Hi, our trade customers keep asking for a mid-priced bath and shower mixer for doing up rented flats. It goes on the wall over the bath, with one lever for flow and temperature, a spout for the bath and an outlet for a hand shower. I expect 30,000 a year. It may cost us 28 euros to make, without hose and handset. Metal prices hurt us, so keep it under 1.8 kg including everything that goes on the wall.

It has to fit what is already there: two female G1/2 wall fittings, 15 mm deep, meant to be 150 mm apart but anywhere from 135 to 165 in old walls, with their mouths flush with the tiles or up to 10 mm behind. No hole in the tiles may show. The hose is the usual 1.5 m one with a G1/2 nut. Water should leave the spout at least 150 mm from the tiles, and nothing should stick out more than 220 mm. Supplies run from 0.5 to 10 bar, water up to 80 °C, and we proof-test at 25 bar. I want 20 litres a minute into the bath at 3 bar, and 70,000 lever cycles as in EN 817. People lean on these things: allow 300 N down on the spout above its outlet and 100 N up or down at the lever's end. Changing over to the shower has to work with one hand, 50 N at most at 3 bar. It must stay on shower down to a 0.5 bar supply, and go back to the bath by itself when the water is turned off, so the next person doesn't get soaked.

We're an ordinary tap works: presses, lathes, mills, a sand and die foundry, polishing and plating. Outside we can get forgings, mouldings, die castings, bent tube, sheet metal, investment castings, rubber, springs and catalogue parts.

## Design

## What the wall and the bather ask

The pipes are up to 15 mm off their nominal spacing, so each side must correct 7.5 mm. The fittings' depth also varies by 10 mm, so the wall covers must move along the pipe axis.

The spout load sets the wall joint. 300 N acts 132 mm in front of the inlet faces. The weakest round section of the wall unions lies 40 mm behind those faces, so the moment there is 300 × 0.172 = 52 N m, or 26 N m a side. The lever sees 100 N × 0.106 m = 11 N m.

The change-over is the delicate part. It must pull easily at 3 bar, hold at 0.5 bar, and drop back against the water left in a 1.5 m hose.

## Choosing the layout

| Question | Chosen | Alternative | Why it loses |
|---|---|---|---|
| Waterways | One casting with cored passages | Forged body, drilled | Cross drillings need plugs, and solid metal stays between the passages |
| Flow and temperature | Bought 40 mm ceramic cartridge | Own valve | Tooling and a 70,000-cycle proof to pay for at 30,000 a year |
| Change-over | Pull-up valve with a spring | Turned valve | Stays where it is left when the water stops |
| Pipe spacing | Eccentric unions, 10 mm offset | Straight unions | 7.5 mm out on each side at 135 or 165 mm |
| Wall covers | Drawn 1 mm stainless, about 5,200 mm² × 1 mm × 7.9 g/cm³ = 41 g | Cast brass, 2.5 mm wall, about 109 g | Two would add about 135 g |

The body hangs on two inlets 150 mm apart. The cartridge stands 37 mm in front of the inlet faces and the diverter 97.5 mm; both lean forward 5°. The aerator tilts the stream 14° away from the wall. The lever's blade passes about 18 mm above the diverter knob when shut, so that fingers can reach under it.

## Balancing the diverter

A 16 mm brass disc carries a flat EPDM seal on each face and moves 5 mm between two seats. At rest the lower seal shuts the hose; pulled up, the upper seal shuts the spout.

- **Pull.** The lower seat has a 12 mm bore and a rim 13.2 mm outside. At 3 bar the water presses down with at most 137 mm² × 0.3 MPa = 41 N. Spring and weight add 4 N, so the pull is 45 N. A 14 mm bore with the same rim would need 58 N.
- **Hold.** The upper seat seals at 14.6 mm, or 167 mm². The lifted spring gives 4.2 N and the moving parts weigh about 0.5 N, so 4.7 / 167 = 0.28 bar in the chamber holds the valve up. The shower's own resistance must provide that pressure; at a 0.5 bar supply this leaves 0.22 bar for the losses ahead of the chamber.
- **Return.** A 1.5 m column of water pushes up with 14.7 kPa × 167 mm² = 2.5 N. That leaves about 2.2 N to overcome the stem seal, so this seal is a low-friction lip seal.

The spring is 0.6 mm stainless wire with 12 active coils at 8 mm mean diameter, which gives about 0.185 N/mm. It is 35 mm long free and 17.15 mm fitted, so it gives 3.3 N at rest and 4.2 N lifted. A shoulder on the stem meets a steel washer after 5 mm, when the upper seal is squeezed 0.35 mm of its 1.5 mm.

## Hanging it on the wall

A nipple is screwed into each body inlet. Its flange holds a captive G3/4 nut, which squeezes a 2 mm washer by 0.3 mm against the eccentric. The nipple's thread is left-handed and bonded, so tightening the nut also tightens the nipple.

Each eccentric holds a catalogue check valve in its mouth, with the collar sunk 1.5 mm and sealed by the same washer. The falling diverter alone doesn't guard the drinking water: if it sticks, bath water can be drawn back through the hose. A single valve in the hose outlet would stop that too, but it could leave suction under the lifting disc, up to 137 mm² × 0.1 MPa = 14 N, and the pull would rise to 59 N. Its opening pressure would also work against the spring. At the inlets the valves leave the diverter's forces as they are. That they shut against suction with the diverter held up is to be tested.

The eccentric's weakest round section is the relief of its G1/2 thread, 18.4 mm outside and 15 mm inside, with a section modulus of 337 mm³. 25,800 N mm / 337 = 77 MPa in bending alone; hot-forged CW617N yields at about 140 MPa.

The wall cup runs on the spare G3/4 thread and can follow the tiles by 6.7 mm with its collar still fully on the thread.

## Materials and processes at 30,000 a year

| Piece | Material | Process | What that asks of the shape |
|---|---|---|---|
| Body | Brass CC754S | Cast round four sand cores, machined, polished, chromed | 2.7 mm walls, every seat reached from outside |
| Lever | Zinc | Die-cast, drilled, tapped, polished, chromed | Draft, cored hub, thin skin with ribs |
| Eccentric unions | Brass CW617N | Hot-forged, turned about two axes | Two flats, bores that overlap |
| Union nuts | Brass CW617N | Hexagon bar, bored, threaded, chromed | Thread relief |
| Nipples, neck, stem, knob, clamp nut | Brass CW617N | Turned from bar; those in sight chromed | Reliefs, lead-ins |
| Wall cups | Stainless 304 | Blanked, drawn, tapped, polished, chromed | One thickness throughout |
| Dome cover, screw plug | ABS | Moulded, chromed | Draft, small undercuts |
| Union washers, valve seals | EPDM | Die-cut from sheet | Flat rings |
| Spring | Stainless 304 | Coiled | Clear of solid when lifted |

The cost aim decides against brass for the lever and the dome cover. Zinc comes out of its die near final shape, and the dome carries no load, so plated ABS is enough.

## Bought in

The cartridge, the aerator (M24×1, 36 L/min at 3 bar), check valves, O-rings, lip seal, M5 stop washer and M5×16 grub screw are catalogue parts. The O-rings have 1.5 mm cord in 1.2 mm of room, a 20 percent squeeze.

## Putting it together

1. Pass each nipple through its nut, add O-ring and sealant, and screw it into the body.
2. Screw in the guide neck with its O-ring and greased lip seal.
3. Put seals, spring and stop washer on the stem, and push it up from below.
4. Screw in the hose nipple, then the knob.
5. Seat the cartridge and tighten the clamp nut; add dome cover, lever, grub screw and plug.
6. Screw in the aerator and test with water.
7. On site: eccentrics, cups, check valves, washers, then the nuts.

## Against the brief

- **Pipe spacing 135 to 165 mm:** met; the eccentrics cover 130 to 170.
- **Fitting mouths 0 to 10 mm behind the tiles:** met in reach; the grip at 10 mm is to be tested. At 0 the mixer stands 5.7 mm further out, and up to 1.8 mm more to bring the eccentric to its angle; the cup then still has about 3 mm of thread engaged. At 10 the eccentric's crank stops at the tiles with 7 to 9 mm of its end in the fitting; that short grip goes into the spout test.
- **No hole showing:** met for holes up to about 43 mm across, since the pipe can sit 10 mm off the middle of the 65 mm cup.
- **Hose connection:** met, G1/2 male.
- **Stream 150 mm from the tiles:** met, 174 mm.
- **Projection 220 mm:** met, 188 mm, or up to 195 with flush fittings.
- **Mass 1.8 kg:** missed. The estimate is 1.95 kg, still to be weighed. The body's walls are already near the 2.5 mm I accept for this casting, and giving up all 24 mm of spare reach would save only about 24 mm × 110 mm round the spout × 2.7 mm × 8.4 g/cm³ = 60 g. I ask the buyer whether this mass will do; if not, the body must be drawn anew, smaller and about 150 g lighter, before release; that isn't done yet.
- **10 bar, 80 °C, 25 bar proof:** to be tested.
- **20 L/min at 3 bar:** to be tested. The narrowest drilled hole on the way is the 8 mm outlet port under the cartridge, where the water runs at 6.6 m/s; that speed takes about 0.2 bar. The check valves' loss comes on top, and with cold water alone one of them carries the whole flow.
- **70,000 cycles:** to be tested with the chosen cartridge.
- **300 N on the spout:** to be tested. The thread relief is worked out above for bending only; its notch, the tightening and the eccentric's crank must be worked out before release.
- **100 N on the lever:** to be tested, since the cartridge's stops take it.
- **Pull of 50 N:** 45 N by calculation, to be tested with one hand on the knob. The pull grows with pressure, to about 141 N at a full 10 bar. That stays open: I ask the buyer whether supplies above 3 bar will have a pressure reducer; if not, the lower seat must become smaller.
- **Holding at 0.5 bar, and self-return:** to be tested; holding depends on the handset's resistance and the check valves' loss, the return on the stem seal's drag.
- **28 euros:** not costed; that must be done before release. The bought cartridge, zinc lever, ABS dome and sheet-metal cups serve it.

Trade-offs I accept:

- The wall cup's thread leaves only 0.53 mm of steel beside it, enough for trim run up by hand.
- Neck, hose nipple and knob have no thread lock, so that they come apart for descaling.

design.py (build123d, millimetres) builds the pieces and their assembly, and ends with product, the parts list, where each made piece names the folder of its shop programs. Its other words: bodies: what moves as one, the first standing still; joins: how the copies of a body hold; joints: a tree, each at 0 in the pose drawn; holds_by: the pair that keeps a setting, or hand, or load; stops: copies that meet at the end of a range; springs: their two ends; order: each copy with the way it comes from, and how far; show: about six seconds of the product at work; stands: false if it is held, hung or bolted down; mounted: what a wall, door or bench holds; yearly: how many are made in a year; spec: the ratings, loads, sizes and flows of such a product.

FILE: design.py
"""Wall-mounted single-lever bath and shower mixer with a pull-up diverter."""
import functools
import math

from build123d import *


# Standard threads: major diameter, pitch
G12, G34 = (20.96, 1.814), (26.44, 1.814)  # ISO 228 G1/2 and G3/4
AERATOR_THREAD = (24, 1)  # EN 246 M24x1
CUP_THREAD, NIPPLE_THREAD, NECK_THREAD, STEM_THREAD, GRUB_THREAD = (42, 1.5), (18, 1), (14, 1), (4, 0.7), (5, 0.8)
CORD, GLAND_W, GLAND_DEEP, GLAND_OVER, GLAND_LEAD = 1.5, 2.2, 1.2, 0.5, 0.3  # O-rings, their grooves, and their bores over the thread

# Body: the origin lies midway between the two inlet faces
CENTRES, WALL_X = 150, 35.5
LEAN, OUTLET_TILT, PARTING = 5, 14, 2
RIM_D, CUP_TAPER, CUP_RAKE, CUP_BLEND = 49, 0.2, 0.11, 10  # the cup widens and draws back by so much a millimetre down
BACK_X, BACK_R, BACK_EDGE, PAD_D = -0.5, 70, 3, 25
WALL, DIVIDER, FLOOR, FLOOR_PAD = 2.7, 2.9, 4, 6.8
CUP = Location((-37, 0, 35.5), (0, -LEAN, 0))
DIVERTER = Location((-97.5, 0, 0), (0, -LEAN, 0))
OUTLET = Location((-136, 0, -9.8), (0, OUTLET_TILT, 0))
INLETS = [Location((0, y, 0), (0, 90, 0)) for y in (CENTRES / 2, -CENTRES / 2)]
BODY_ROWS = [  # x, half width, keel, crest, fullness above and below the parting
    (-152, 1.5, -6, -4.9, 0, 0), (-151.4, 5, -8, -3.8, 0, 0.2), (-149.6, 9, -11.5, -1.3, 0, 0.4), (-146, 13, -16, 2.4, 0.1, 0.6),
    (-141, 15.4, -18, 6.4, 0.2, 0.8), (-133, 16.5, -17, 11.5, 0.3, 0.9), (-123, 16.7, -13.4, 16.2, 0.4, 1), (-111, 16.8, -11.8, 20, 0.5, 1),
    (-98, 17, -11.2, 22.6, 0.5, 1), (-85, 17.7, -12, 25.2, 0.5, 1), (-73, 19.5, -13.8, 26.8, 0.4, 0.8), (-62, 23, -16.3, 27.3, 0.2, 0.6),
    (-52, 28.5, -18.8, 26.3, 0, 0.3), (-43, 36.5, -20.8, 24, 0, 0.2), (-34, 48, -22, 21.8, 0, 0.2), (-26, 61.5, -22.4, 20, 0.2, 0.3),
    (-18, 78, -22, 18.3, 0.5, 0.5), (-10, 89, -21, 17.2, 0.9, 0.8), (-1, 90.5, -19.8, 16.8, 1.1, 1), (12, 90.5, -18, 16.5, 1.1, 1.1)]
DUCT = [(0, 4.5), (-27, 4.5), (-33, 3), (-45, 3), (-70, 28)]  # half plan of the mixed-water duct between hot and cold
INLET_BOSS, INLET_DEEP, INLET_DRILLED = 10.7, 10, 11.5
OUTLET_BOSS, OUTLET_DEEP, OUTLET_RELIEF, OUTLET_BORE = 7.5, 5, (24.2, 1.5), 16.5

# Cartridge, from the floor of its bore
CART_D, CART_SHOULDER, CART_COLLAR, CART_TOP, CART_H, CART_PIVOT = 40, 30, 30, 39, 62, 34
POST, PORT, PEG, PEG_L, LIFT, SWING = 9, 8, 4.5, 3, 25, 50
PORTS = [(10, 0), (-5, 8.66), (-5, -8.66)]  # mixed, hot, cold
PORTS_DEEP = (FLOOR_PAD + 0.8, FLOOR + 0.8, FLOOR + 0.8)
PEGS = [(7.4, 12.8), (7.4, -12.8)]
CUP_BORE, CUP_DEEP, CUP_THREAD_L, PEG_HOLE = 40.3, 36, 7, (4.7, 3.5)
CLAMP_BORE, CLAMP_THREAD_L, CLAMP_AF, CLAMP_CORNERS, CLAMP_H = 31, 12, 36, 39.4, 16
CUP_FLATS = [(-CUP_BORE / 2 - WALL - 0.1, 17), (0, 3), (CUP_BORE / 2 + WALL + 0.1, 6)]
DOME_H, DOME_MOUTH, DOME_BORE, DOME_THREAD_L = 14.5, 36.6, 40.4, 6.5

# Lever, from the middle of the cup's rim
HUB_D, HUB_BORE, CAPE_R, SKIRT_Z, LEVER_L = 54, 50.8, 28.7, 5.3, 102
SKIRT = [(-HUB_D, SKIRT_Z), (11.5, SKIRT_Z, 85), (29, 12.7)]  # it rises at the back, so that the lever can lift
LEVER_CREST = [(-103.5, 57.4), (-98.5, 57.8), (-91, 57), (-79, 54.8), (-62, 51.6), (-43, 47.9), (-22, 43.8), (-1, 39.4), (14, 35.7), (31, 30.2)]
LEVER_UNDER = [(-105, 56.2), (-98, 53.3), (-89, 50.2), (-65, 44), (-40, 38), (-21, 32.2), (-11, 27.7), (-6.4, 20.5), (-4.8, 10), (-3.7, 0)]
LEVER_SIDE = [(-25, 25), (-50, 20.5), (-75, 17.3), (-92, 13)]  # half widths
CROWN_R, TOP_EDGE, UNDER_EDGE = 170, 1.6, 1.2
SKIN, BOSS, BOSS_Z, BOSS_FRONT, BOSS_W, RIB, RIB_Z = 2, 13.5, 12.5, -11, 8.5, 1.5, 25
SOCKET, SOCKET_DRAFT = 9.3, 0.6  # its far end sits snugly on the post
GRUB_Z, PLUG_D, PLUG_H = 17.7, 9.6, 1.8
GRUB_L, PLUG_HOLE, PLUG_L, PLUG_GRIP, PLUG_LEG, PLUG_BARB = 16, 6, 6, 4.3, (1.2, 2.4), 0.35  # the hub's hole guides the screw to its thread
PLUG_SEAT = HUB_D / 2 + 0.3

# Diverter, along its axis; without pressure it falls back, shuts the hose off and opens the supply to the air
NECK_Z, NECK_D, NECK_FOOT, NECK_FLARE, NECK_AF, NECK_FLATS_Z, NECK_SEAT_D = 19, 12.5, 18.5, 3, 11, 31.4, 19.5
HOSE_Z, HOSE_END, HOSE_THREAD_L, HOSE_SHANK, HOSE_FLANGE, HOSE_SEAT_D = -10, -22, 7.5, 18.4, (21.5, 1), 26  # the spot face takes a hose nut
KNOB_Z, KNOB_D, KNOB_H, KNOB_BEADS = 33, 18, 22.3, (21.4, 23)
LOWER_SEAT, UPPER_SEAT, STROKE, LOWER_BORE, LOWER_DEEP, UPPER_BORE = -3.5, 5.5, 5, 12, 5, 14
SEAT_D, SEAT_DEEP, SEAT_EDGE, SEAT_LAND = NIPPLE_THREAD[0] - NIPPLE_THREAD[1], 1, 0.3, 0.6
NECK_BOTTOM, NECK_TOP, POCKET_D, POCKET_Z, KNOB_BORE, KNOB_DEEP, KNOB_TAP = 13.5, 42.5, 9.4, 20.2, 14, 10.5, 7.2
VALVE_D, VALVE_T, VALVE_BORE, VALVE_PINCH, VALVE_SINK, DISC_T = 16, 1.5, 7.6, 0.2, 0.15, 1.5  # a flat seal on each side of the stem's disc
STEM_D, STEM_PLAY, STEM_THREAD_L, STEM_SHANK, STEM_ROOT, LEAD_IN = 5, 0.06, 6, 7, 8, (0.2, 0.8)
COLLAR_D, COLLAR_H, FOOT_H, SLOT_W = 10.5, 1.4, 2.2, 1.5
LIP_SEAL, LIP_GLAND, STOP_WASHER = (STEM_D, 8, 2.1), 2.4, (5.3, 9, 1)  # bore, outside, height
SPRING_D, SPRING_WIRE, SPRING_COILS, SPRING_FREE = 8.6, 0.6, 12, 35  # 3.3 N at rest, 4.2 N lifted
NIPPLE_KEY = 10  # hexagon bore of the nipples
CHAMBER, SHELF = HOSE_SEAT_D / 2, UPPER_SEAT + WALL
DISC_Z, GROOVE_W = LOWER_SEAT - VALVE_SINK + VALVE_T, VALVE_T - VALVE_PINCH
SPRING_Z, STOP_Z = DISC_Z + DISC_T + GROOVE_W + COLLAR_H, POCKET_Z - STOP_WASHER[2]

# Aerator, from the spout's end
AERATOR_H, AERATOR_AF, AERATOR_TURN, AERATOR_NECK = 8.5, 22, 45, (23, 1)
AERATOR_N, AERATOR_INSERT, AERATOR_SEAT, AERATOR_MOUTH = 4.5, 19.6, 3.5, 21.8

# Wall unions, from the inlet faces
NUT_AF, NUT_CORNERS, NUT_Z, NUT_L = 30, 33.4, 0.7, 14.5
ROSE_D, ROSE_FACE, ROSE_H, ROSE_RIM, ROSE_R = 65, 31, 20, 6.5, 2.4
ROSE_T, ROSE_COLLAR, ROSE_BORE, ROSE_LIP_R = 1, 4.5, 25.5, 1.8
NUT_LIP, NUT_BORE, NUT_RELIEF = 2.8, 21.7, (26.8, 3)
SHANK_D, FLANGE_D, FLANGE_H, NIPPLE_L = 21.5, 24, 2, 8.5
WASHER_BORE, WASHER_T, WASHER_SQUEEZE = 16, 2, 0.3
CHECK_D, CHECK_L, CHECK_BORE, CHECK_COLLAR = 18, 18, 11, (20.5, 1.5)  # the washer holds its collar in the eccentric's mouth
OFFSET, ECC_TURN = 10, -50  # for pipes 130 to 170 apart
ECC_BIG_L, ECC_CRANK_L, ECC_SMALL_L, ECC_AF, ECC_BORES, ECC_WALL = 22.5, 7.5, 19, 22, (18.5, 15), 2.3  # the tail ends in the wall, 12 to 21 behind the tiles
FLANGE_Z = NUT_Z + NUT_LIP
ECC_Z = FLANGE_Z + FLANGE_H + WASHER_T - WASHER_SQUEEZE


def barrel(d, z0, z1, mode=Mode.ADD):
    """A cylinder on the z axis of the current locations."""
    with Locations((0, 0, (z0 + z1) / 2)):
        Cylinder(d / 2, abs(z1 - z0), mode=mode)


def bore(d, z0, z1):
    barrel(d, z0, z1, Mode.SUBTRACT)


def outline(corners):
    """A face through corners (u, v) or (u, v, radius)."""
    with BuildLine(mode=Mode.PRIVATE) as line:
        FilletPolyline(*[c[:2] for c in corners], radius=[sum(c[2:]) for c in corners], close=True)
    return Face(line.wire())


def turn(corners, mode=Mode.ADD, at=Location()):
    """Revolves corners (r, z) about the z axis of at."""
    return revolve(at * (Plane.XZ * outline(corners)), Axis.Z.located(at), mode=mode)


def across(corners, mode, at=Location()):
    """Extrudes a side view (x, z) through the whole width."""
    extrude(at * (Plane.XZ * outline(corners)), CENTRES, both=True, mode=mode)


def gland(thread):
    """The bore that an O-ring seals in above a thread, and the root of its groove."""
    return thread[0] + GLAND_OVER, thread[0] + GLAND_OVER - 2 * GLAND_DEEP


def spigot(thread, shoulder, end):
    """Corners from a threaded end to its shoulder; the O-ring's groove is the thread's relief."""
    way, r, root = math.copysign(1, shoulder - end), thread[0] / 2, gland(thread)[1] / 2
    return [(r - 0.6, end), (r, end + 0.6 * way), (r, shoulder - GLAND_W * way), (root, shoulder - GLAND_W * way), (root, shoulder)]


def section(x, half, keel, crest, *fullness):
    """The body's outline at x, widest on the parting; fullness 0 is an ellipse, 1 a rounded box."""
    mid, edges = x * math.tan(math.radians(PARTING)), []
    for high, full, way in zip((crest - mid, keel - mid), fullness, (1, -1)):
        side, top = 0.63 + 0.45 * full, 0.52 + 0.36 * full
        poles = ((1, 0), (1, side), (top, 1.6 - side / 2), (-top, 1.6 - side / 2), (-1, side), (-1, 0))
        edges.append(Edge.make_bezier(*[(x, way * half * u, mid + high * v) for u, v in poles]))
    return Wire(edges)


def inner_rows(rows):
    """Rows that lie one wall inside the given ones."""
    for before, row, after in zip(rows, rows[1:], rows[2:] + rows[-1:]):
        half, keel, crest = (WALL * max(math.hypot(1, (b[i] - a[i]) / (b[0] - a[0])) for a, b in ((before, row), (before, after))) for i in (1, 2, 3))
        yield row[0], row[1] - half, row[2] + keel, row[3] - crest, *row[4:]


def trim_back(inset=0):
    """Rounds off the side toward the wall."""
    behind = Solid.make_box(BACK_R, 2 * CENTRES, BACK_R, Plane((-BACK_R / 2, -CENTRES, -BACK_R / 2)))
    add(behind - Solid.make_cylinder(BACK_R - inset, 4 * CENTRES, Plane((BACK_X - BACK_R, -2 * CENTRES, 0), z_dir=(0, 1, 0))), mode=Mode.SUBTRACT)


@functools.cache
def body_skin():
    with BuildPart() as skin:
        add(Solid.make_loft([section(*row) for row in BODY_ROWS]))
        for down in (32, -8):
            with BuildSketch(CUP * Pos(CUP_RAKE * down, 0, -down)):
                Circle(RIM_D / 2 + CUP_TAPER * down)
        loft()
        fillet(skin.edges(Select.NEW), CUP_BLEND)
        split(bisect_by=Plane(CUP), keep=Keep.BOTTOM)
        trim_back()
        fillet(skin.faces().filter_by(GeomType.CYLINDER).sort_by(Axis.X)[-1].edges(), BACK_EDGE)
        with Locations(*INLETS):
            barrel(PAD_D, -BACK_EDGE - 2, 0)
        with Locations(OUTLET):
            Box(50, 50, 20, align=(Align.CENTER, Align.CENTER, Align.MAX), mode=Mode.SUBTRACT)
    return skin.part


@functools.cache
def waterways():
    """The cored rooms: hot, cold, mixed water and spout."""
    with BuildPart() as room:
        add(Solid.make_loft([section(*row) for row in inner_rows(BODY_ROWS[2:])]))
        trim_back(WALL)
        with Locations(CUP * Pos(0, 0, -CUP_DEEP)):
            bore(CUP_BORE + 2 * WALL, -FLOOR, CUP_DEEP)
            with Locations((PEGS[0][0], 0, 0)):  # the floor is thicker under the pegs and over the duct
                Box(12, 36, 2 * FLOOR_PAD, mode=Mode.SUBTRACT)
            Box(24, 2 * DUCT[2][1] + WALL, 2 * FLOOR_PAD, mode=Mode.SUBTRACT)
        flats = outline(CUP_FLATS + [(x, -y) for x, y in CUP_FLATS[::-1]])  # the cup is flat toward the mixed water, so that the core leaves its box
        extrude(CUP * Pos(0, 0, -CUP_DEEP - FLOOR) * flats, CUP_DEEP + FLOOR, Plane(CUP).z_dir, mode=Mode.SUBTRACT)
        for side in (1, -1):  # the walls between hot, mixed and cold water
            wall = [(x, side * y) for x, y in DUCT] + [(x + DIVIDER * 0.42 * (x < DUCT[2][0]), side * (y + DIVIDER)) for x, y in DUCT[::-1]]
            extrude(outline(wall), CUP_DEEP, both=True, mode=Mode.SUBTRACT)
        boss, roof = CHAMBER + WALL, UPPER_SEAT - SEAT_DEEP  # the diverter's two bosses keep a wall round their spot faces, and a shelf links them
        across([(-boss, -20), (boss, -20), (boss, LOWER_SEAT, 2), (-CHAMBER, LOWER_SEAT, 2), (-CHAMBER, roof, 2),
                (boss, roof, 4), (boss, 30), (-CHAMBER, 30), (-CHAMBER, NECK_BOTTOM, 2), (CHAMBER, NECK_BOTTOM, 2),
                (CHAMBER, SHELF, 2), (-boss, SHELF, 4)], Mode.SUBTRACT, DIVERTER)
        across([(-20, -15), (15, -15), (15, OUTLET_BOSS, 3), (-20, OUTLET_BOSS)], Mode.SUBTRACT, OUTLET)
        with Locations(*INLETS):
            Box(2 * PAD_D, PAD_D, 2 * INLET_BOSS, rotation=(0, -LEAN, 0), mode=Mode.SUBTRACT)  # each boss leans with the cup, the way its core is drawn
    return room.part


def seats():
    """All that is machined out of the casting."""
    with BuildPart() as cut:
        with Locations(CUP):  # seat of the 40 mm cartridge
            barrel(CUP_BORE, -CUP_DEEP, 1)
            barrel(CUP_THREAD[0], -CUP_THREAD_L, 1)
            with Locations(*[(x, y, -CUP_DEEP) for x, y in PEGS]):
                barrel(PEG_HOLE[0], -PEG_HOLE[1], 0)
            for port, deep in zip(PORTS, PORTS_DEEP):
                with Locations((*port, -CUP_DEEP)):
                    barrel(PORT, -deep, 0)
        with Locations(DIVERTER):
            barrel(NECK_SEAT_D, NECK_Z, KNOB_Z)
            barrel(NECK_THREAD[0], NECK_BOTTOM - 1, NECK_Z)
            turn([(0, 0), (SEAT_D / 2, 0), (SEAT_D / 2, UPPER_SEAT), (UPPER_BORE / 2 + SEAT_EDGE, UPPER_SEAT), (UPPER_BORE / 2, UPPER_SEAT + SEAT_EDGE),
                  (UPPER_BORE / 2, SHELF + 1), (0, SHELF + 1)], at=DIVERTER)
            barrel(NIPPLE_THREAD[0], HOSE_Z, LOWER_SEAT + 1)
            barrel(HOSE_SEAT_D, HOSE_END, HOSE_Z)
        with Locations(OUTLET):
            barrel(AERATOR_THREAD[0], -1, OUTLET_DEEP)
            barrel(OUTLET_RELIEF[0], OUTLET_DEEP - OUTLET_RELIEF[1], OUTLET_DEEP)
            barrel(OUTLET_BORE, 0, OUTLET_BOSS + 0.5)
        with Locations(*INLETS):
            barrel(NIPPLE_THREAD[0], -INLET_DEEP, 0)
            barrel(NIPPLE_THREAD[0] - NIPPLE_THREAD[1], -INLET_DRILLED, 0)
        for size, at in ((NECK_THREAD, DIVERTER * Pos(0, 0, NECK_Z)), *[(NIPPLE_THREAD, at) for at in (*INLETS, DIVERTER * Location((0, 0, HOSE_Z), (180, 0, 0)))]):
            r = gland(size)[0] / 2  # the O-ring's bore, with a lead-in
            turn([(0, -GLAND_W), (r, -GLAND_W), (r, -GLAND_LEAD), (r + 2 * GLAND_LEAD, GLAND_LEAD), (0, GLAND_LEAD)], at=at)
    return cut.part


def make_body():
    with BuildPart() as body:
        add(body_skin())
        add(waterways(), mode=Mode.SUBTRACT)
        add(seats(), mode=Mode.SUBTRACT)
    return body.part


def lever_plan(z, inset):
    """The lever seen from above; its sides lean in by the draft and its back leans forward."""
    inset, shift = inset + 0.02 * (z - SKIRT_Z), -0.045 * (z - SKIRT_Z)
    r, side = CAPE_R - inset, [(x, y - inset) for x, y in LEVER_SIDE]
    with BuildSketch(Plane.XY.offset(z), mode=Mode.PRIVATE) as plan:
        with BuildLine():
            Spline((shift, r), *side, (inset - LEVER_L, 0), *[(x, -y) for x, y in side[::-1]], (shift, -r), tangents=((-1, 0), (1, 0)))
            ThreePointArc((shift, -r), (shift + r, 0), (shift, r))
        make_face()
    return plan.face().moved(Pos(0, 0, z - plan.face().center().Z))


def under_crown(drop):
    """All that lies under the lever's crowned top."""
    half = CAPE_R + 3
    sag, wires = half**2 / (2 * CROWN_R), []
    for x, z in LEVER_CREST:
        left, right = (x, -half, z - drop - sag), (x, half, z - drop - sag)
        wires.append(Wire([Edge.make_three_point_arc(left, (x, 0, z - drop), right), *Wire.make_polygon([right, (x, half, 0), (x, -half, 0), left], close=False).edges()]))
    return Solid.make_loft(wires)


@functools.cache
def lever_skin():
    with BuildPart() as lever:
        loft([lever_plan(1, 0), lever_plan(60, 0)])
        add(under_crown(0), mode=Mode.INTERSECT)
        fillet(lever.faces().sort_by(Axis.Z)[-1].edges(), TOP_EDGE)
        with BuildSketch(Plane.XZ):  # the blade's underside sweeps down into the hub
            with BuildLine():
                Spline(*LEVER_UNDER)
                Polyline(LEVER_UNDER[-1], (LEVER_UNDER[0][0], 0), LEVER_UNDER[0])
            make_face()
        extrude(amount=HUB_D, both=True, mode=Mode.SUBTRACT)
        fillet([e for e in lever.faces().filter_by(GeomType.EXTRUSION).edges() if e.center().Z > SKIRT_Z], UNDER_EDGE)
        with BuildPart():
            with Locations((0, 0, SKIRT_Z - 1)):
                Cone(HUB_D / 2, HUB_D / 2 + 0.6, 35, align=(Align.CENTER, Align.CENTER, Align.MIN))
            across([(-HUB_D, 0), (-2, 0), (-2, 28), (-HUB_D, 46)], Mode.INTERSECT)
        across([(-HUB_D, 0), *SKIRT, (SKIRT[-1][0], 0)], Mode.SUBTRACT)
    return lever.part


@functools.cache
def lever_hollow():
    """What the die's core leaves open: the hub round its boss and ribs, the socket, and the blade's underside."""
    post_top = CART_H - CUP_DEEP
    with BuildPart() as hollow:
        loft([lever_plan(25, 2.3), lever_plan(60, 4.2)])
        across([(-LEVER_L, 20), (-22, 20), (-24, 60), (-LEVER_L, 60)], Mode.INTERSECT)
        Cone(HUB_D / 2 + 0.2, HUB_D / 2 + 1.2, 60, align=(Align.CENTER, Align.CENTER, Align.MIN), mode=Mode.SUBTRACT)
        Cone(HUB_BORE / 2 + 0.1, HUB_BORE / 2 - 0.9, 50, align=(Align.CENTER, Align.CENTER, Align.MIN))
        add(under_crown(SKIN), mode=Mode.INTERSECT)
        fillet([edge for room in hollow.solids() for edge in room.faces().sort_by(Axis.Z)[-1].edges()], 0.8)
        with BuildSketch(Plane.XY.offset(BOSS_Z)):
            RectangleRounded(BOSS, BOSS, 2)
        extrude(amount=35, taper=-1, mode=Mode.SUBTRACT)
        with BuildSketch(Plane.XY.offset(BOSS_Z + 0.7)):
            with Locations((BOSS_FRONT / 2, 0)):
                RectangleRounded(-BOSS_FRONT, BOSS_W, 1)
            with Locations((PLUG_GRIP / 2 - PLUG_SEAT + 0.5, 0)):  # the pad that the plug snaps behind
                RectangleRounded(PLUG_GRIP - 1, BOSS_W + 1, 1)
        extrude(amount=35, taper=-1, mode=Mode.SUBTRACT)
        with BuildSketch(Plane.XY.offset(RIB_Z)):
            Rectangle(HUB_D, RIB, rotation=45)
            Rectangle(HUB_D, RIB, rotation=-45)
        extrude(amount=20, taper=-1, mode=Mode.SUBTRACT)
        with BuildSketch(Plane.XY.offset(BOSS_Z)):
            Rectangle(SOCKET, SOCKET)
        extrude(amount=post_top - BOSS_Z, taper=SOCKET_DRAFT)
        with Locations((0, 0, post_top)):
            Cone(4.4, 4.1, 10, align=(Align.CENTER, Align.CENTER, Align.MIN))
    return hollow.part


def make_lever():
    with BuildPart() as lever:
        add(lever_skin())
        add(lever_hollow(), mode=Mode.SUBTRACT)
        with Locations(Location((0, 0, GRUB_Z), (0, -90, 0))):
            bore(GRUB_THREAD[0], 0, 2 - BOSS_FRONT)
            bore(PLUG_HOLE, 2 - BOSS_FRONT, HUB_D)
    return lever.part


PLUG_GAP = PLUG_HOLE / 2 - PLUG_LEG[0]

PLUG_SLOT = [(-PLUG_GAP, -PLUG_L), (0.1 - PLUG_GAP, 0, 0.4), (PLUG_GAP - 0.1, 0, 0.4), (PLUG_GAP, -PLUG_L)]

def make_plug():
    with BuildPart() as plug:
        r = PLUG_HOLE / 2  # two legs, whose barbs snap behind the hub's wall and can be prised out
        turn([(0, 0), (r, 0), (r, -PLUG_GRIP), (r + PLUG_BARB, -PLUG_GRIP - PLUG_BARB), (r - 0.2, -PLUG_L), (0, -PLUG_L)])
        Box(PLUG_D, PLUG_LEG[1], 2 * PLUG_L, mode=Mode.INTERSECT)
        across(PLUG_SLOT, Mode.SUBTRACT)
        turn([(0, 0), (PLUG_D / 2, 0), (PLUG_D / 2 - 0.05, 0.8, 0.6), (PLUG_D / 4, PLUG_H, 3), (1.2, PLUG_H), (1, PLUG_H - 0.6, 0.4), (0, PLUG_H - 0.6)])
    return plug.part


def dome_shell():
    with BuildPart() as dome:
        Sphere(RIM_D / 2)
        barrel(2 * RIM_D, 0, DOME_H, Mode.INTERSECT)
        turn([(0, 0), (DOME_BORE / 2, 0), (DOME_BORE / 2 - 0.1, DOME_H - 4, 2), (DOME_MOUTH / 2, DOME_H - 1.7), (DOME_MOUTH / 2, DOME_H), (0, DOME_H)], Mode.SUBTRACT)
    return dome.part


def make_dome():
    with BuildPart() as dome:
        add(dome_shell())
        bore(CUP_THREAD[0], 0, DOME_THREAD_L)
    return dome.part


def make_clamp_nut():
    with BuildPart() as nut:
        barrel(CUP_THREAD[0], 0, CLAMP_THREAD_L)
        chamfer(nut.edges().filter_by(GeomType.CIRCLE), 1)
        with BuildSketch(Plane.XY.offset(CLAMP_THREAD_L)):
            RegularPolygon(CLAMP_AF / 2, 6, major_radius=False)
            Circle(CLAMP_CORNERS / 2, mode=Mode.INTERSECT)
        extrude(amount=CLAMP_H - CLAMP_THREAD_L)
        bore(CLAMP_BORE, 0, CLAMP_H)
    return nut.part


KNOB_OUTLINE = [(KNOB_D / 2 - 0.3, 0), (KNOB_D / 2, 0.3), (KNOB_D / 2, 13.8, 0.6), (KNOB_BEADS[0] / 2, 14.6, 1.3), (KNOB_BEADS[0] / 2, 16.3, 1.5),
                (9.3, 17.7, 0.6), (KNOB_BEADS[1] / 2, 18.8, 1.4), (KNOB_BEADS[1] / 2, 20.9, 1.4), (5, KNOB_H, 35), (0, KNOB_H)]


def make_knob():
    with BuildPart() as knob:
        turn([(0, 0), *KNOB_OUTLINE])
        bore(KNOB_BORE, 0, KNOB_DEEP)
        bore(STEM_THREAD[0], 0, KNOB_DEEP + KNOB_TAP)
        bore(STEM_THREAD[0] - STEM_THREAD[1], 0, KNOB_DEEP + KNOB_TAP + 1.5)
    return knob.part


NECK_OUTLINE = [*spigot(NECK_THREAD, NECK_Z, NECK_BOTTOM), (NECK_FOOT / 2, NECK_Z), (NECK_FOOT / 2, NECK_Z + 0.6),
                (NECK_D / 2, NECK_Z + NECK_FLARE, 1), (NECK_D / 2, NECK_TOP - 0.4), (NECK_D / 2 - 0.4, NECK_TOP)]


def make_neck():
    with BuildPart() as neck:
        turn([(0, NECK_BOTTOM), *NECK_OUTLINE, (0, NECK_TOP)])
        bore(STEM_D, NECK_BOTTOM, NECK_TOP)
        bore(POCKET_D, NECK_BOTTOM, POCKET_Z)
        bore(LIP_SEAL[1], POCKET_Z, POCKET_Z + LIP_GLAND)
        with Locations(*[(side * (NECK_AF + NECK_D) / 2, 0, NECK_FLATS_Z) for side in (1, -1)]):  # spanner flats
            Box(NECK_D, NECK_D, NECK_TOP, align=(Align.CENTER, Align.CENTER, Align.MIN), mode=Mode.SUBTRACT)
    return neck.part


STEM_FOOT, STEM_STOP, STEM_SHOULDER = DISC_Z - GROOVE_W - FOOT_H, STOP_Z - STROKE, KNOB_Z + KNOB_DEEP
STEM_RELIEF, GUIDE_R = (3, 1.3), (STEM_D - STEM_PLAY) / 2
# Each seal stretches over a cone into its groove, and the shank's shoulder stops the lift
FOOT_OUTLINE = [(VALVE_BORE / 2, STEM_FOOT), (COLLAR_D / 2, STEM_FOOT + FOOT_H - 0.4), (COLLAR_D / 2, DISC_Z), (VALVE_D / 2, DISC_Z)]
STEM_OUTLINE = [(GUIDE_R - LEAD_IN[0], STEM_SHOULDER), (GUIDE_R, STEM_SHOULDER - LEAD_IN[1]), (GUIDE_R, STEM_STOP), (STEM_SHANK / 2, STEM_STOP),
                (STEM_SHANK / 2, SPRING_Z), (POCKET_D / 2, SPRING_Z), (COLLAR_D / 2, SPRING_Z - COLLAR_H + 0.4), (COLLAR_D / 2, DISC_Z + DISC_T), (VALVE_D / 2, DISC_Z + DISC_T)]


def make_stem():
    with BuildPart() as stem:
        barrel(STEM_THREAD[0], STEM_SHOULDER + STEM_RELIEF[1], STEM_SHOULDER + STEM_THREAD_L)
        chamfer(stem.edges().sort_by(Axis.Z)[-1], 0.5)
        barrel(STEM_RELIEF[0], STEM_SHOULDER, STEM_SHOULDER + STEM_RELIEF[1])
        turn([(0, STEM_FOOT), *FOOT_OUTLINE, *STEM_OUTLINE[::-1], (0, STEM_SHOULDER)])
        for z in (DISC_Z - GROOVE_W, DISC_Z + DISC_T):
            turn([(STEM_ROOT / 2, z), (COLLAR_D, z), (COLLAR_D, z + GROOVE_W), (STEM_ROOT / 2, z + GROOVE_W)], Mode.SUBTRACT)
        with Locations((0, 0, STEM_FOOT)):  # a screwdriver holds the stem while the knob is tightened
            Box(COLLAR_D, SLOT_W, FOOT_H, mode=Mode.SUBTRACT)
    return stem.part


def flat_ring(inside, outside, high):
    with BuildPart() as ring:
        barrel(outside, 0, high)
        bore(inside, 0, high)
    return ring.part


def make_valve():
    return flat_ring(VALVE_BORE, VALVE_D, VALVE_T)


def make_stop_washer():  # the spring holds it under the lip seal
    return flat_ring(*STOP_WASHER)


def make_lip_seal():  # its lips face the water, and each is 0.2 too large for its seat
    middle, half, high = (LIP_SEAL[0] + LIP_SEAL[1]) / 4, (LIP_SEAL[1] - LIP_SEAL[0]) / 4, LIP_SEAL[2]
    lip = [(0.15, 1.2), (half - 0.25, 0), (half + 0.1, 0), (half + 0.2, 0.3), (half - 0.05, 1.2), (half - 0.05, high)]
    with BuildPart() as seal:
        turn([(middle + u, z) for u, z in lip] + [(middle - u, z) for u, z in lip[::-1]])
    return seal.part


def make_spring():
    return flat_ring(SPRING_D - 2 * SPRING_WIRE, SPRING_D, STOP_Z - SPRING_Z)


def key_bore(af):
    with BuildSketch(mode=Mode.PRIVATE) as key:
        RegularPolygon(af / 2, 6, major_radius=False)
    extrude(key.sketch, 30, both=True, mode=Mode.SUBTRACT)


HOSE_OUTLINE = [(LOWER_BORE / 2 + SEAT_LAND, LOWER_SEAT), *spigot(NIPPLE_THREAD, HOSE_Z, LOWER_SEAT - SEAT_EDGE), (HOSE_FLANGE[0] / 2, HOSE_Z),
                (HOSE_FLANGE[0] / 2, HOSE_Z - HOSE_FLANGE[1]), (HOSE_SHANK / 2, HOSE_Z - HOSE_FLANGE[1]), (HOSE_SHANK / 2, HOSE_END + HOSE_THREAD_L),
                (G12[0] / 2, HOSE_END + HOSE_THREAD_L), (G12[0] / 2, HOSE_END + 1.2), (G12[0] / 2 - 1.2, HOSE_END)]


def make_hose_nipple():  # G1/2 male for the shower hose
    with BuildPart() as nipple:
        turn([(0, LOWER_SEAT), *HOSE_OUTLINE, (0, HOSE_END)])
        key_bore(NIPPLE_KEY)
        bore(LOWER_BORE, LOWER_SEAT - LOWER_DEEP, LOWER_SEAT)  # its raised rim is the diverter's lower seat
    return nipple.part


INLET_OUTLINE = [*spigot(NIPPLE_THREAD, 0, -NIPPLE_L), (SHANK_D / 2, 0), (SHANK_D / 2, FLANGE_Z), (FLANGE_D / 2, FLANGE_Z), (FLANGE_D / 2, FLANGE_Z + FLANGE_H)]


def make_inlet_nipple():  # its thread is left-handed, so that tightening the union nut tightens it too
    with BuildPart() as nipple:
        turn([(0, -NIPPLE_L), *INLET_OUTLINE, (0, FLANGE_Z + FLANGE_H)])
        key_bore(NIPPLE_KEY)
    return nipple.part


NUT_OUTLINE = [(NUT_AF / 2 - 2.5, 0), (NUT_CORNERS / 2, 1.5, 3), (NUT_CORNERS / 2, NUT_L - 1.2), (NUT_AF / 2 - 0.4, NUT_L)]


def make_union_nut():  # G3/4 female
    with BuildPart() as nut:
        turn([(0, 0), *NUT_OUTLINE, (0, NUT_L)])
        with BuildSketch():
            RegularPolygon(NUT_AF / 2, 6, major_radius=False)
        extrude(amount=NUT_L, mode=Mode.INTERSECT)
        bore(NUT_BORE, 0, NUT_L)
        bore(G34[0], NUT_LIP, NUT_L)
        bore(NUT_RELIEF[0], NUT_LIP, NUT_LIP + NUT_RELIEF[1])
    return nut.part


def make_washer():
    return flat_ring(WASHER_BORE, FLANGE_D, WASHER_T)


ECC_L, ECC_RELIEF = ECC_BIG_L + ECC_CRANK_L + ECC_SMALL_L, 3


def pipe_end(thread, length):
    """Corners of a male pipe thread from its end at z = 0, with its relief."""
    r, root = thread[0] / 2, thread[0] / 2 - 1.3
    return [(root, 0), (r, 1.3), (r, length - ECC_RELIEF), (root, length - ECC_RELIEF), (root, length)]


def crank(longer=0):
    """The offset between the eccentric's two threads, with two flats for a spanner."""
    with BuildPart() as part:
        with BuildSketch(Plane.XY.offset(ECC_BIG_L - longer)):
            Circle(ECC_AF / 2 + 1)
            with Locations((0, OFFSET)):
                Circle(ECC_AF / 2 - 0.5)
            make_hull()
            Rectangle(ECC_AF, 2 * ECC_AF, mode=Mode.INTERSECT)
        extrude(amount=ECC_CRANK_L + 2 * longer)
    return part.part


def make_eccentric():  # G3/4 male to G1/2 male
    with BuildPart() as union:
        turn([(0, 0), *pipe_end(G34, ECC_BIG_L), (0, ECC_BIG_L)])
        add(crank())
        turn([(0, 0), *pipe_end(G12, ECC_SMALL_L), (0, ECC_SMALL_L)], at=Location((0, OFFSET, ECC_L), (0, 180, 0)))
        bore(ECC_BORES[0], 0, ECC_L - ECC_SMALL_L - ECC_WALL)
        bore(CHECK_COLLAR[0] + 0.3, 0, CHECK_COLLAR[1])  # seat of the check valve
        with Locations((0, OFFSET)):
            bore(ECC_BORES[1], ECC_BIG_L + ECC_WALL, ECC_L)
    return union.part


def make_check_valve():  # drawn open, without its plunger and spring
    with BuildPart() as check:
        barrel(CHECK_D, 0, CHECK_L)
        barrel(CHECK_COLLAR[0], 0, CHECK_COLLAR[1])
        bore(CHECK_BORE, 0, CHECK_L)
    return check.part


def rose_outline(inset):
    """Corners of the wall cup's outer or inner face, from its collar to its rim."""
    slope = math.atan2(ROSE_H - ROSE_RIM, (ROSE_D - ROSE_FACE) / 2)
    knee = (ROSE_D / 2 - inset, ROSE_H - ROSE_RIM + inset * math.tan(math.pi / 4 - slope / 2), ROSE_R - inset)
    collar = [(ROSE_BORE / 2 + inset, ROSE_COLLAR), (ROSE_BORE / 2 + inset, inset, ROSE_LIP_R - inset)]
    return [*collar, (ROSE_FACE / 2 - inset * math.tan(slope / 2), inset, ROSE_R - inset), knee, (ROSE_D / 2 - inset, ROSE_H)]


def make_wall_cup():
    with BuildPart() as rose:
        turn(rose_outline(0) + rose_outline(ROSE_T)[::-1])
        bore(G34[0], 0, ROSE_COLLAR)  # the drawn collar holds two turns of G3/4
    return rose.part


def make_cartridge_body():  # its ceramic discs, waterways and swing stops are inside
    with BuildPart() as housing:
        barrel(CART_D, 0, CART_SHOULDER)
        barrel(CART_COLLAR, 0, CART_TOP)
        chamfer(housing.edges().group_by(Axis.Z)[-1], 0.6)
        bore(CART_COLLAR - 3.6, CART_TOP - 9, CART_TOP)
        with Locations(*PORTS):
            bore(PORT, 0, 4)
            bore(PORT + 3, 0, 2)
        with Locations(*PEGS):
            barrel(PEG, -PEG_L, 0)
    return housing.part


def make_cartridge_seal():
    with BuildPart() as seal:
        barrel(PORT + 2.8, -0.5, 2)
        bore(PORT, -0.5, 2)
    return seal.part


def make_cartridge_carrier():
    with BuildPart() as carrier:
        barrel(CART_COLLAR - 3.8, CART_TOP - 8.9, CART_TOP - 0.3)
        with Locations(*[Location((0, 0, CART_PIVOT), (0, tilt, 0)) for tilt in (0, LIFT)]):  # the slot's ends stop the lift
            Box(POST + 0.04, POST + 0.2, 20, mode=Mode.SUBTRACT)
        with Locations(Location((0, 0, CART_PIVOT), (90, 0, 0))):
            Cylinder(1.55, CART_COLLAR - 6, mode=Mode.SUBTRACT)
            Cylinder(POST / 2 + 0.8, POST + 0.2, mode=Mode.SUBTRACT)
    return carrier.part


def make_cartridge_post():
    with BuildPart() as post:
        with Locations((0, 0, CART_PIVOT - 2)):
            Box(POST, POST, CART_H - CART_PIVOT + 2, align=(Align.CENTER, Align.CENTER, Align.MIN))
        chamfer(post.edges().group_by(Axis.Z)[-1], 0.7)
        with Locations(Location((0, 0, CART_PIVOT), (90, 0, 0))):
            Cylinder(1.5, CART_COLLAR - 6.4)
    return post.part


def make_aerator_sleeve():
    with BuildPart() as sleeve:
        barrel(AERATOR_THREAD[0], -AERATOR_H, AERATOR_N)
        chamfer(sleeve.edges().filter_by(GeomType.CIRCLE), 0.4)
        bore(AERATOR_THREAD[0] + 1, -AERATOR_NECK[1], 0)  # the thread's run-out shows under the spout
        barrel(AERATOR_NECK[0], -AERATOR_NECK[1], 0)
        bore(AERATOR_INSERT - 1.4, -AERATOR_H, 0)
        bore(AERATOR_INSERT + 0.1, 1 - AERATOR_H, AERATOR_N)
        bore(AERATOR_MOUTH, AERATOR_SEAT, AERATOR_N)
        with Locations((0, 0, -AERATOR_H)), PolarLocations(AERATOR_AF / 2 + 5, 2):  # spanner flats
            Box(10, AERATOR_AF, 2 * (AERATOR_H - 2), mode=Mode.SUBTRACT)
    return sleeve.part


def make_aerator_insert():
    with BuildPart() as insert:
        barrel(AERATOR_INSERT, 1 - AERATOR_H, AERATOR_SEAT)
        barrel(AERATOR_INSERT - 1.6, 0.3 - AERATOR_H, 0)
        with BuildSketch(Plane.XY.offset(-AERATOR_H)):  # the honeycomb that straightens the stream
            with Locations(*[p for p in HexLocations(1.15, 9, 9).local_locations if p.position.length < AERATOR_INSERT / 2 - 2.2]):
                RegularPolygon(0.85, 6, major_radius=False)
        extrude(amount=AERATOR_H + AERATOR_SEAT, mode=Mode.SUBTRACT)
        bore(AERATOR_INSERT - 3.2, AERATOR_SEAT - 1, AERATOR_SEAT)
    return insert.part


def make_aerator_washer():
    with BuildPart() as washer:
        barrel(AERATOR_MOUTH - 0.2, AERATOR_SEAT, OUTLET_DEEP + 0.3)
        bore(AERATOR_INSERT - 3.2, 0, OUTLET_DEEP + 1)
    return washer.part


def make_grub_screw():
    with BuildPart() as screw:
        barrel(GRUB_THREAD[0], -GRUB_L, 0)
        chamfer(screw.edges().sort_by(Axis.Z)[0], 1.2)
        turn([(0, -GRUB_L), (1.2, -GRUB_L), (0, 0.7 - GRUB_L)], Mode.SUBTRACT)  # the cup point bites into the post
        with BuildSketch():
            RegularPolygon(1.25, 6, major_radius=False)
        extrude(amount=-2.4, mode=Mode.SUBTRACT)
    return screw.part


def make_o_ring(inside):
    with BuildPart() as ring:
        Torus((inside + CORD) / 2, CORD / 2)
    return ring.part


MOUNT = Pos(-WALL_X, 0, ROSE_D / 2)
cup, diverter, outlet = MOUNT * CUP, MOUNT * DIVERTER, MOUNT * OUTLET
inlets = [MOUNT * inlet for inlet in INLETS]
floor, grub = cup * Pos(0, 0, -CUP_DEEP), cup * Location((0, 0, GRUB_Z), (0, -90, 0))
eccentrics = [inlet * Location((0, 0, ECC_Z), (0, 0, ECC_TURN)) for inlet in inlets]

if __name__ == "__main__":
    nipple, nut, washer, eccentric, rose, ring = make_inlet_nipple(), make_union_nut(), make_washer(), make_eccentric(), make_wall_cup(), make_o_ring(16)
    assembly = Compound(children=[
        MOUNT * make_body(),  # Body-1
        *[at * nipple for at in inlets],  # Inlet nipple
        *[at * Location((0, 0, NUT_Z), (0, 0, 30)) * nut for at in inlets],  # Union nut
        *[at * Pos(0, 0, FLANGE_Z + FLANGE_H - WASHER_SQUEEZE / 2) * washer for at in inlets],  # Union washer
        *[at * eccentric for at in eccentrics],  # Eccentric union
        *[at * make_check_valve() for at in eccentrics],  # Check valve
        *[at * Pos(0, 0, WALL_X - ROSE_H) * rose for at in inlets],  # Wall cup
        *[at * Pos(0, 0, -GLAND_W / 2) * ring for at in inlets],  # Nipple O-ring
        diverter * Pos(0, 0, HOSE_Z + GLAND_W / 2) * ring,  # Nipple O-ring-3
        diverter * make_hose_nipple(),  # Hose nipple-1
        diverter * make_neck(),  # Guide neck-1
        diverter * Pos(0, 0, NECK_Z - GLAND_W / 2) * make_o_ring(12),  # Neck O-ring-1
        diverter * make_stem(),  # Diverter stem-1
        diverter * Pos(0, 0, POCKET_Z + LIP_GLAND - LIP_SEAL[2]) * make_lip_seal(),  # Stem lip seal-1
        diverter * Pos(0, 0, STOP_Z) * make_stop_washer(),  # Stop washer-1
        *[diverter * Pos(0, 0, z) * make_valve() for z in (DISC_Z - VALVE_T, DISC_Z + DISC_T)],  # Valve seal
        diverter * Pos(0, 0, SPRING_Z) * make_spring(),  # Return spring-1
        diverter * Pos(0, 0, KNOB_Z) * make_knob(),  # Diverter knob-1
        floor * make_cartridge_body(),  # Cartridge body-1
        *[floor * Pos(port) * make_cartridge_seal() for port in PORTS],  # Cartridge seal
        floor * make_cartridge_carrier(),  # Cartridge carrier-1
        floor * make_cartridge_post(),  # Cartridge post-1
        floor * Pos(0, 0, CART_SHOULDER) * make_clamp_nut(),  # Clamp nut-1
        cup * make_dome(),  # Dome cover-1
        cup * make_lever(),  # Lever-1
        grub * Pos(0, 0, POST / 2 + GRUB_L) * make_grub_screw(),  # Grub screw-1
        grub * Pos(0, 0, PLUG_SEAT) * make_plug(),  # Screw plug-1
        outlet * Rot(0, 0, -AERATOR_TURN) * make_aerator_sleeve(),  # Aerator sleeve-1
        outlet * make_aerator_insert(),  # Aerator insert-1
        outlet * make_aerator_washer(),  # Aerator washer-1
    ])


def point(at, z, x=0, y=0):
    return list((at * Pos(x, y, z)).position)


def way(at, sign=1):
    return list(Plane(at).z_dir * sign)


def thread(size, male, z0, z1, at=Location(), **hand):
    return {"male": male, "d": size[0], "pitch": size[1], "from": point(at, z0), "to": point(at, z1), **hand}


def made(folder, material, finish, *threads):
    return {"folder": folder, "material": material, "finish": finish, "threads": list(threads)}


def put(copies, at, travel, sign=1):
    return {"put": copies.split(", "), "from": way(at, sign), "travel": travel}


CARTRIDGE = "mixer ceramic cartridge 40 mm, post 9 square, upright when shut"
AERATOR = "bath tap aerator M24x1 male, flow class D, 36 L/min at 3 bar, chrome"
O_RING = {"material": "rubber EPDM", "finish": "black rubber"}
STAINLESS = {"material": "stainless steel 304", "finish": "stainless steel"}

product = {
    "name": "Wall-mounted single-lever bath mixer tap",
    "yearly": 30000,
    "pieces": {
        "Body": made("body", "brass CC754S", "chrome", thread(CUP_THREAD, False, -CUP_THREAD_L, 0, CUP), thread(AERATOR_THREAD, False, 0, OUTLET_DEEP - OUTLET_RELIEF[1], OUTLET),
                     thread(NECK_THREAD, False, NECK_BOTTOM, NECK_Z - GLAND_W, DIVERTER), thread(NIPPLE_THREAD, False, HOSE_Z + GLAND_W, LOWER_SEAT, DIVERTER),
                     *[thread(NIPPLE_THREAD, False, -INLET_DEEP, -GLAND_W, at, left=True) for at in INLETS]),
        "Inlet nipple": made("inlet_nipple", "brass CW617N", "brass", thread(NIPPLE_THREAD, True, -NIPPLE_L, -GLAND_W, left=True)),
        "Union nut": made("union_nut", "brass CW617N", "chrome", thread(G34, False, NUT_LIP + NUT_RELIEF[1], NUT_L)),
        "Union washer": made("union_washer", "rubber EPDM", "black rubber"),
        "Eccentric union": made("eccentric_union", "brass CW617N", "brass", thread(G34, True, 0, ECC_BIG_L - ECC_RELIEF),
                                thread(G12, True, ECC_L - ECC_SMALL_L + ECC_RELIEF, ECC_L, Pos(0, OFFSET, 0))),
        "Wall cup": made("wall_cup", "stainless steel 304", "chrome", thread(G34, False, 0, ROSE_COLLAR)),
        "Hose nipple": made("hose_nipple", "brass CW617N", "chrome", thread(NIPPLE_THREAD, True, HOSE_Z + GLAND_W, LOWER_SEAT), thread(G12, True, HOSE_END, HOSE_END + HOSE_THREAD_L)),
        "Guide neck": made("guide_neck", "brass CW617N", "chrome", thread(NECK_THREAD, True, NECK_BOTTOM, NECK_Z - GLAND_W)),

        "Diverter stem": made("diverter_stem", "brass CW617N", "brass", thread(STEM_THREAD, True, STEM_SHOULDER + STEM_RELIEF[1], STEM_SHOULDER + STEM_THREAD_L)),
        "Valve seal": made("valve_seal", "rubber EPDM", "black rubber"),
        "Return spring": made("return_spring", "stainless steel 304", "stainless steel"),
        "Diverter knob": made("diverter_knob", "brass CW617N", "chrome", thread(STEM_THREAD, False, KNOB_DEEP, KNOB_DEEP + KNOB_TAP)),
        "Clamp nut": made("clamp_nut", "brass CW617N", "brass", thread(CUP_THREAD, True, 0, CLAMP_THREAD_L)),

        "Dome cover": made("dome_cover", "ABS", "chrome", thread(CUP_THREAD, False, 0, DOME_THREAD_L)),
        "Lever": made("lever", "zinc", "chrome"),
        "Screw plug": made("screw_plug", "ABS", "chrome"),
        "Grub screw": {"bought": "ISO4029 M5x16 cup point set screw, with locking patch", **STAINLESS, "threads": [thread(GRUB_THREAD, True, -GRUB_L, 0)]},
        "Stop washer": {"bought": "ISO7092 M5 small washer", **STAINLESS},
        "Check valve": {"bought": "check valve insert DN15 for drinking water, 18 mm, with collar", "material": "pom", "finish": "white plastic", "grams": 4},
        "Nipple O-ring": {"bought": "ORING 16x1.5", **O_RING},
        "Neck O-ring": {"bought": "ORING 12x1.5", **O_RING},
        "Stem lip seal": {"bought": "miniature U-cup rod seal 5 x 8 x 2.1, EPDM, low friction", **O_RING},  # fitted with silicone grease
        "Cartridge body": {"bought": CARTRIDGE, "material": "pom", "finish": "white plastic", "grams": 49},
        "Cartridge seal": {"bought": CARTRIDGE, "material": "rubber EPDM", "finish": "black rubber", "grams": 0.2},
        "Cartridge carrier": {"bought": CARTRIDGE, "material": "pom", "finish": "grey plastic", "grams": 6.3},
        "Cartridge post": {"bought": CARTRIDGE, "material": "brass", "finish": "brass", "grams": 15.8},
        "Aerator sleeve": {"bought": AERATOR, "material": "brass", "finish": "chrome", "grams": 13, "threads": [thread(AERATOR_THREAD, True, 0, AERATOR_N)]},
        "Aerator insert": {"bought": AERATOR, "material": "pom", "finish": "grey plastic", "grams": 2},
        "Aerator washer": {"bought": AERATOR, "material": "rubber EPDM", "finish": "black rubber", "grams": 0.3},
    },
    "bodies": {"frame": ["Body-1"], "carrier": ["Cartridge carrier-1"], "lever": ["Cartridge post-1", "Lever-1", "Grub screw-1", "Screw plug-1"],
               "diverter": ["Diverter stem-1", "Valve seal-1", "Valve seal-2", "Diverter knob-1"]},
    "joins": [["Screw plug-1", "Lever-1", "snap"], *[[f"Inlet nipple-{n}", "Body-1", "glue"] for n in (1, 2)]],  # anaerobic sealant locks the nipples' threads
    "joints": [
        {"name": "swing", "type": "hinge", "on": "frame", "moves": "carrier", "at": point(floor, CART_PIVOT), "axis": way(cup), "range": [-SWING, SWING],
         "holds_by": ["Cartridge carrier-1", "Cartridge body-1"]},  # the friction of the ceramic discs holds it, and lugs inside stop it
        {"name": "lift", "type": "hinge", "on": "carrier", "moves": "lever", "at": point(floor, CART_PIVOT), "axis": [0, 1, 0], "range": [0, LIFT],
         "holds_by": ["Cartridge post-1", "Cartridge carrier-1"]},  # the friction of the ceramic discs holds it
        # Water pressure holds the diverter up against its spring, and it is also free to spin
        {"name": "divert", "type": "slide", "on": "frame", "moves": "diverter", "at": point(diverter, POCKET_Z), "axis": way(diverter), "range": [0, STROKE]}],
    "stops": [{"joint": "divert", "at": 0, "between": ["Valve seal-1", "Hose nipple-1"]}, {"joint": "divert", "at": STROKE, "between": ["Diverter stem-1", "Stop washer-1"]},
              *[{"joint": "lift", "at": at, "between": ["Cartridge post-1", "Cartridge carrier-1"]} for at in (0, LIFT)]],
    "springs": [{"copy": "Return spring-1", "from": ["diverter", point(diverter, SPRING_Z)], "to": ["frame", point(diverter, STOP_Z)]}],
    "order": [
        {"put": ["Body-1"]},
        *[step for n, at in enumerate(inlets, 1) for step in (
            {"group": f"inlet {n}", "steps": [{"put": [f"Inlet nipple-{n}"]}, put(f"Union nut-{n}", at, 30, -1), put(f"Nipple O-ring-{n}", at, 12, -1)]},
            put(f"@inlet {n}", at, 20))],
        {"group": "neck", "steps": [{"put": ["Guide neck-1"]}, put("Neck O-ring-1", diverter, 10, -1), put("Stem lip seal-1", diverter, 12, -1)]},
        put("@neck", diverter, 20),
        {"group": "valve", "steps": [{"put": ["Diverter stem-1"]}, put("Valve seal-1", diverter, 10, -1), put("Valve seal-2", diverter, 55),
                                     put("Return spring-1", diverter, 55), put("Stop washer-1", diverter, 35)]},
        put("@valve", diverter, 70, -1),
        {"group": "hose outlet", "steps": [{"put": ["Hose nipple-1"]}, put("Nipple O-ring-3", diverter, 10)]},
        put("@hose outlet", diverter, 20, -1),
        put("Diverter knob-1", diverter, 20),
        put("Cartridge body-1, Cartridge seal-1, Cartridge seal-2, Cartridge seal-3, Cartridge carrier-1, Cartridge post-1", cup, 45),
        put("Clamp nut-1", cup, 40), put("Dome cover-1", cup, 30), put("Lever-1", cup, 30), put("Grub screw-1", grub, 28), put("Screw plug-1", grub, 8),
        put("Aerator sleeve-1, Aerator insert-1, Aerator washer-1", outlet, 15, -1),
        # On site the eccentrics go into the wall first, and the nuts are turned onto them
        *[step for n, at in enumerate(inlets, 1) for step in (
            {"group": f"wall union {n}", "steps": [{"put": [f"Eccentric union-{n}"]}, put(f"Wall cup-{n}", at, 35, -1), put(f"Check valve-{n}", at, 25, -1)]},
            put(f"Union washer-{n}", at, 15), put(f"@wall union {n}", at, 15))]],
    "show": [{"move": {"lift": LIFT}, "seconds": 1}, {"move": {"swing": -40}, "seconds": 0.9}, {"move": {"swing": 40}, "seconds": 1.3}, {"move": {"swing": 0}, "seconds": 0.8},
             {"move": {"divert": STROKE}, "seconds": 0.7}, {"move": {"lift": 0}, "seconds": 1}, {"move": {"divert": 0}, "seconds": 0.4}],
    "stands": False, "mounted": ["Eccentric union-1", "Eccentric union-2"],
    "spec": {
        "celsius": [5, 80],
        "mates": [["Eccentric union-1", "G1/2"], ["Eccentric union-2", "G1/2"], ["Hose nipple-1", "G1/2"]],
        "loads": [{"in": "Body-1", "bar": 10}, {"joint": "lift", "newtons": 100}, {"on": "Body-1", "newtons": 300, "way": [0, 0, -1], "at": point(outlet, 17)}],
        # "shut" is the diverter closing each outlet; the lever shuts both inside the cartridge
        "flows": [{"of": "water", "bar": 10, "in": point(at, ECC_L - 2, y=OFFSET), "out": out, "open": {"lift": LIFT, "divert": divert}, "shut": shut, "bore": 7}
                  for at in eccentrics for out, divert, shut in (
                      (point(outlet, OUTLET_DEEP), 0, {"lift": LIFT, "divert": STROKE}), (point(diverter, HOSE_END + 2), STROKE, {"lift": LIFT, "divert": 0}))]},
}
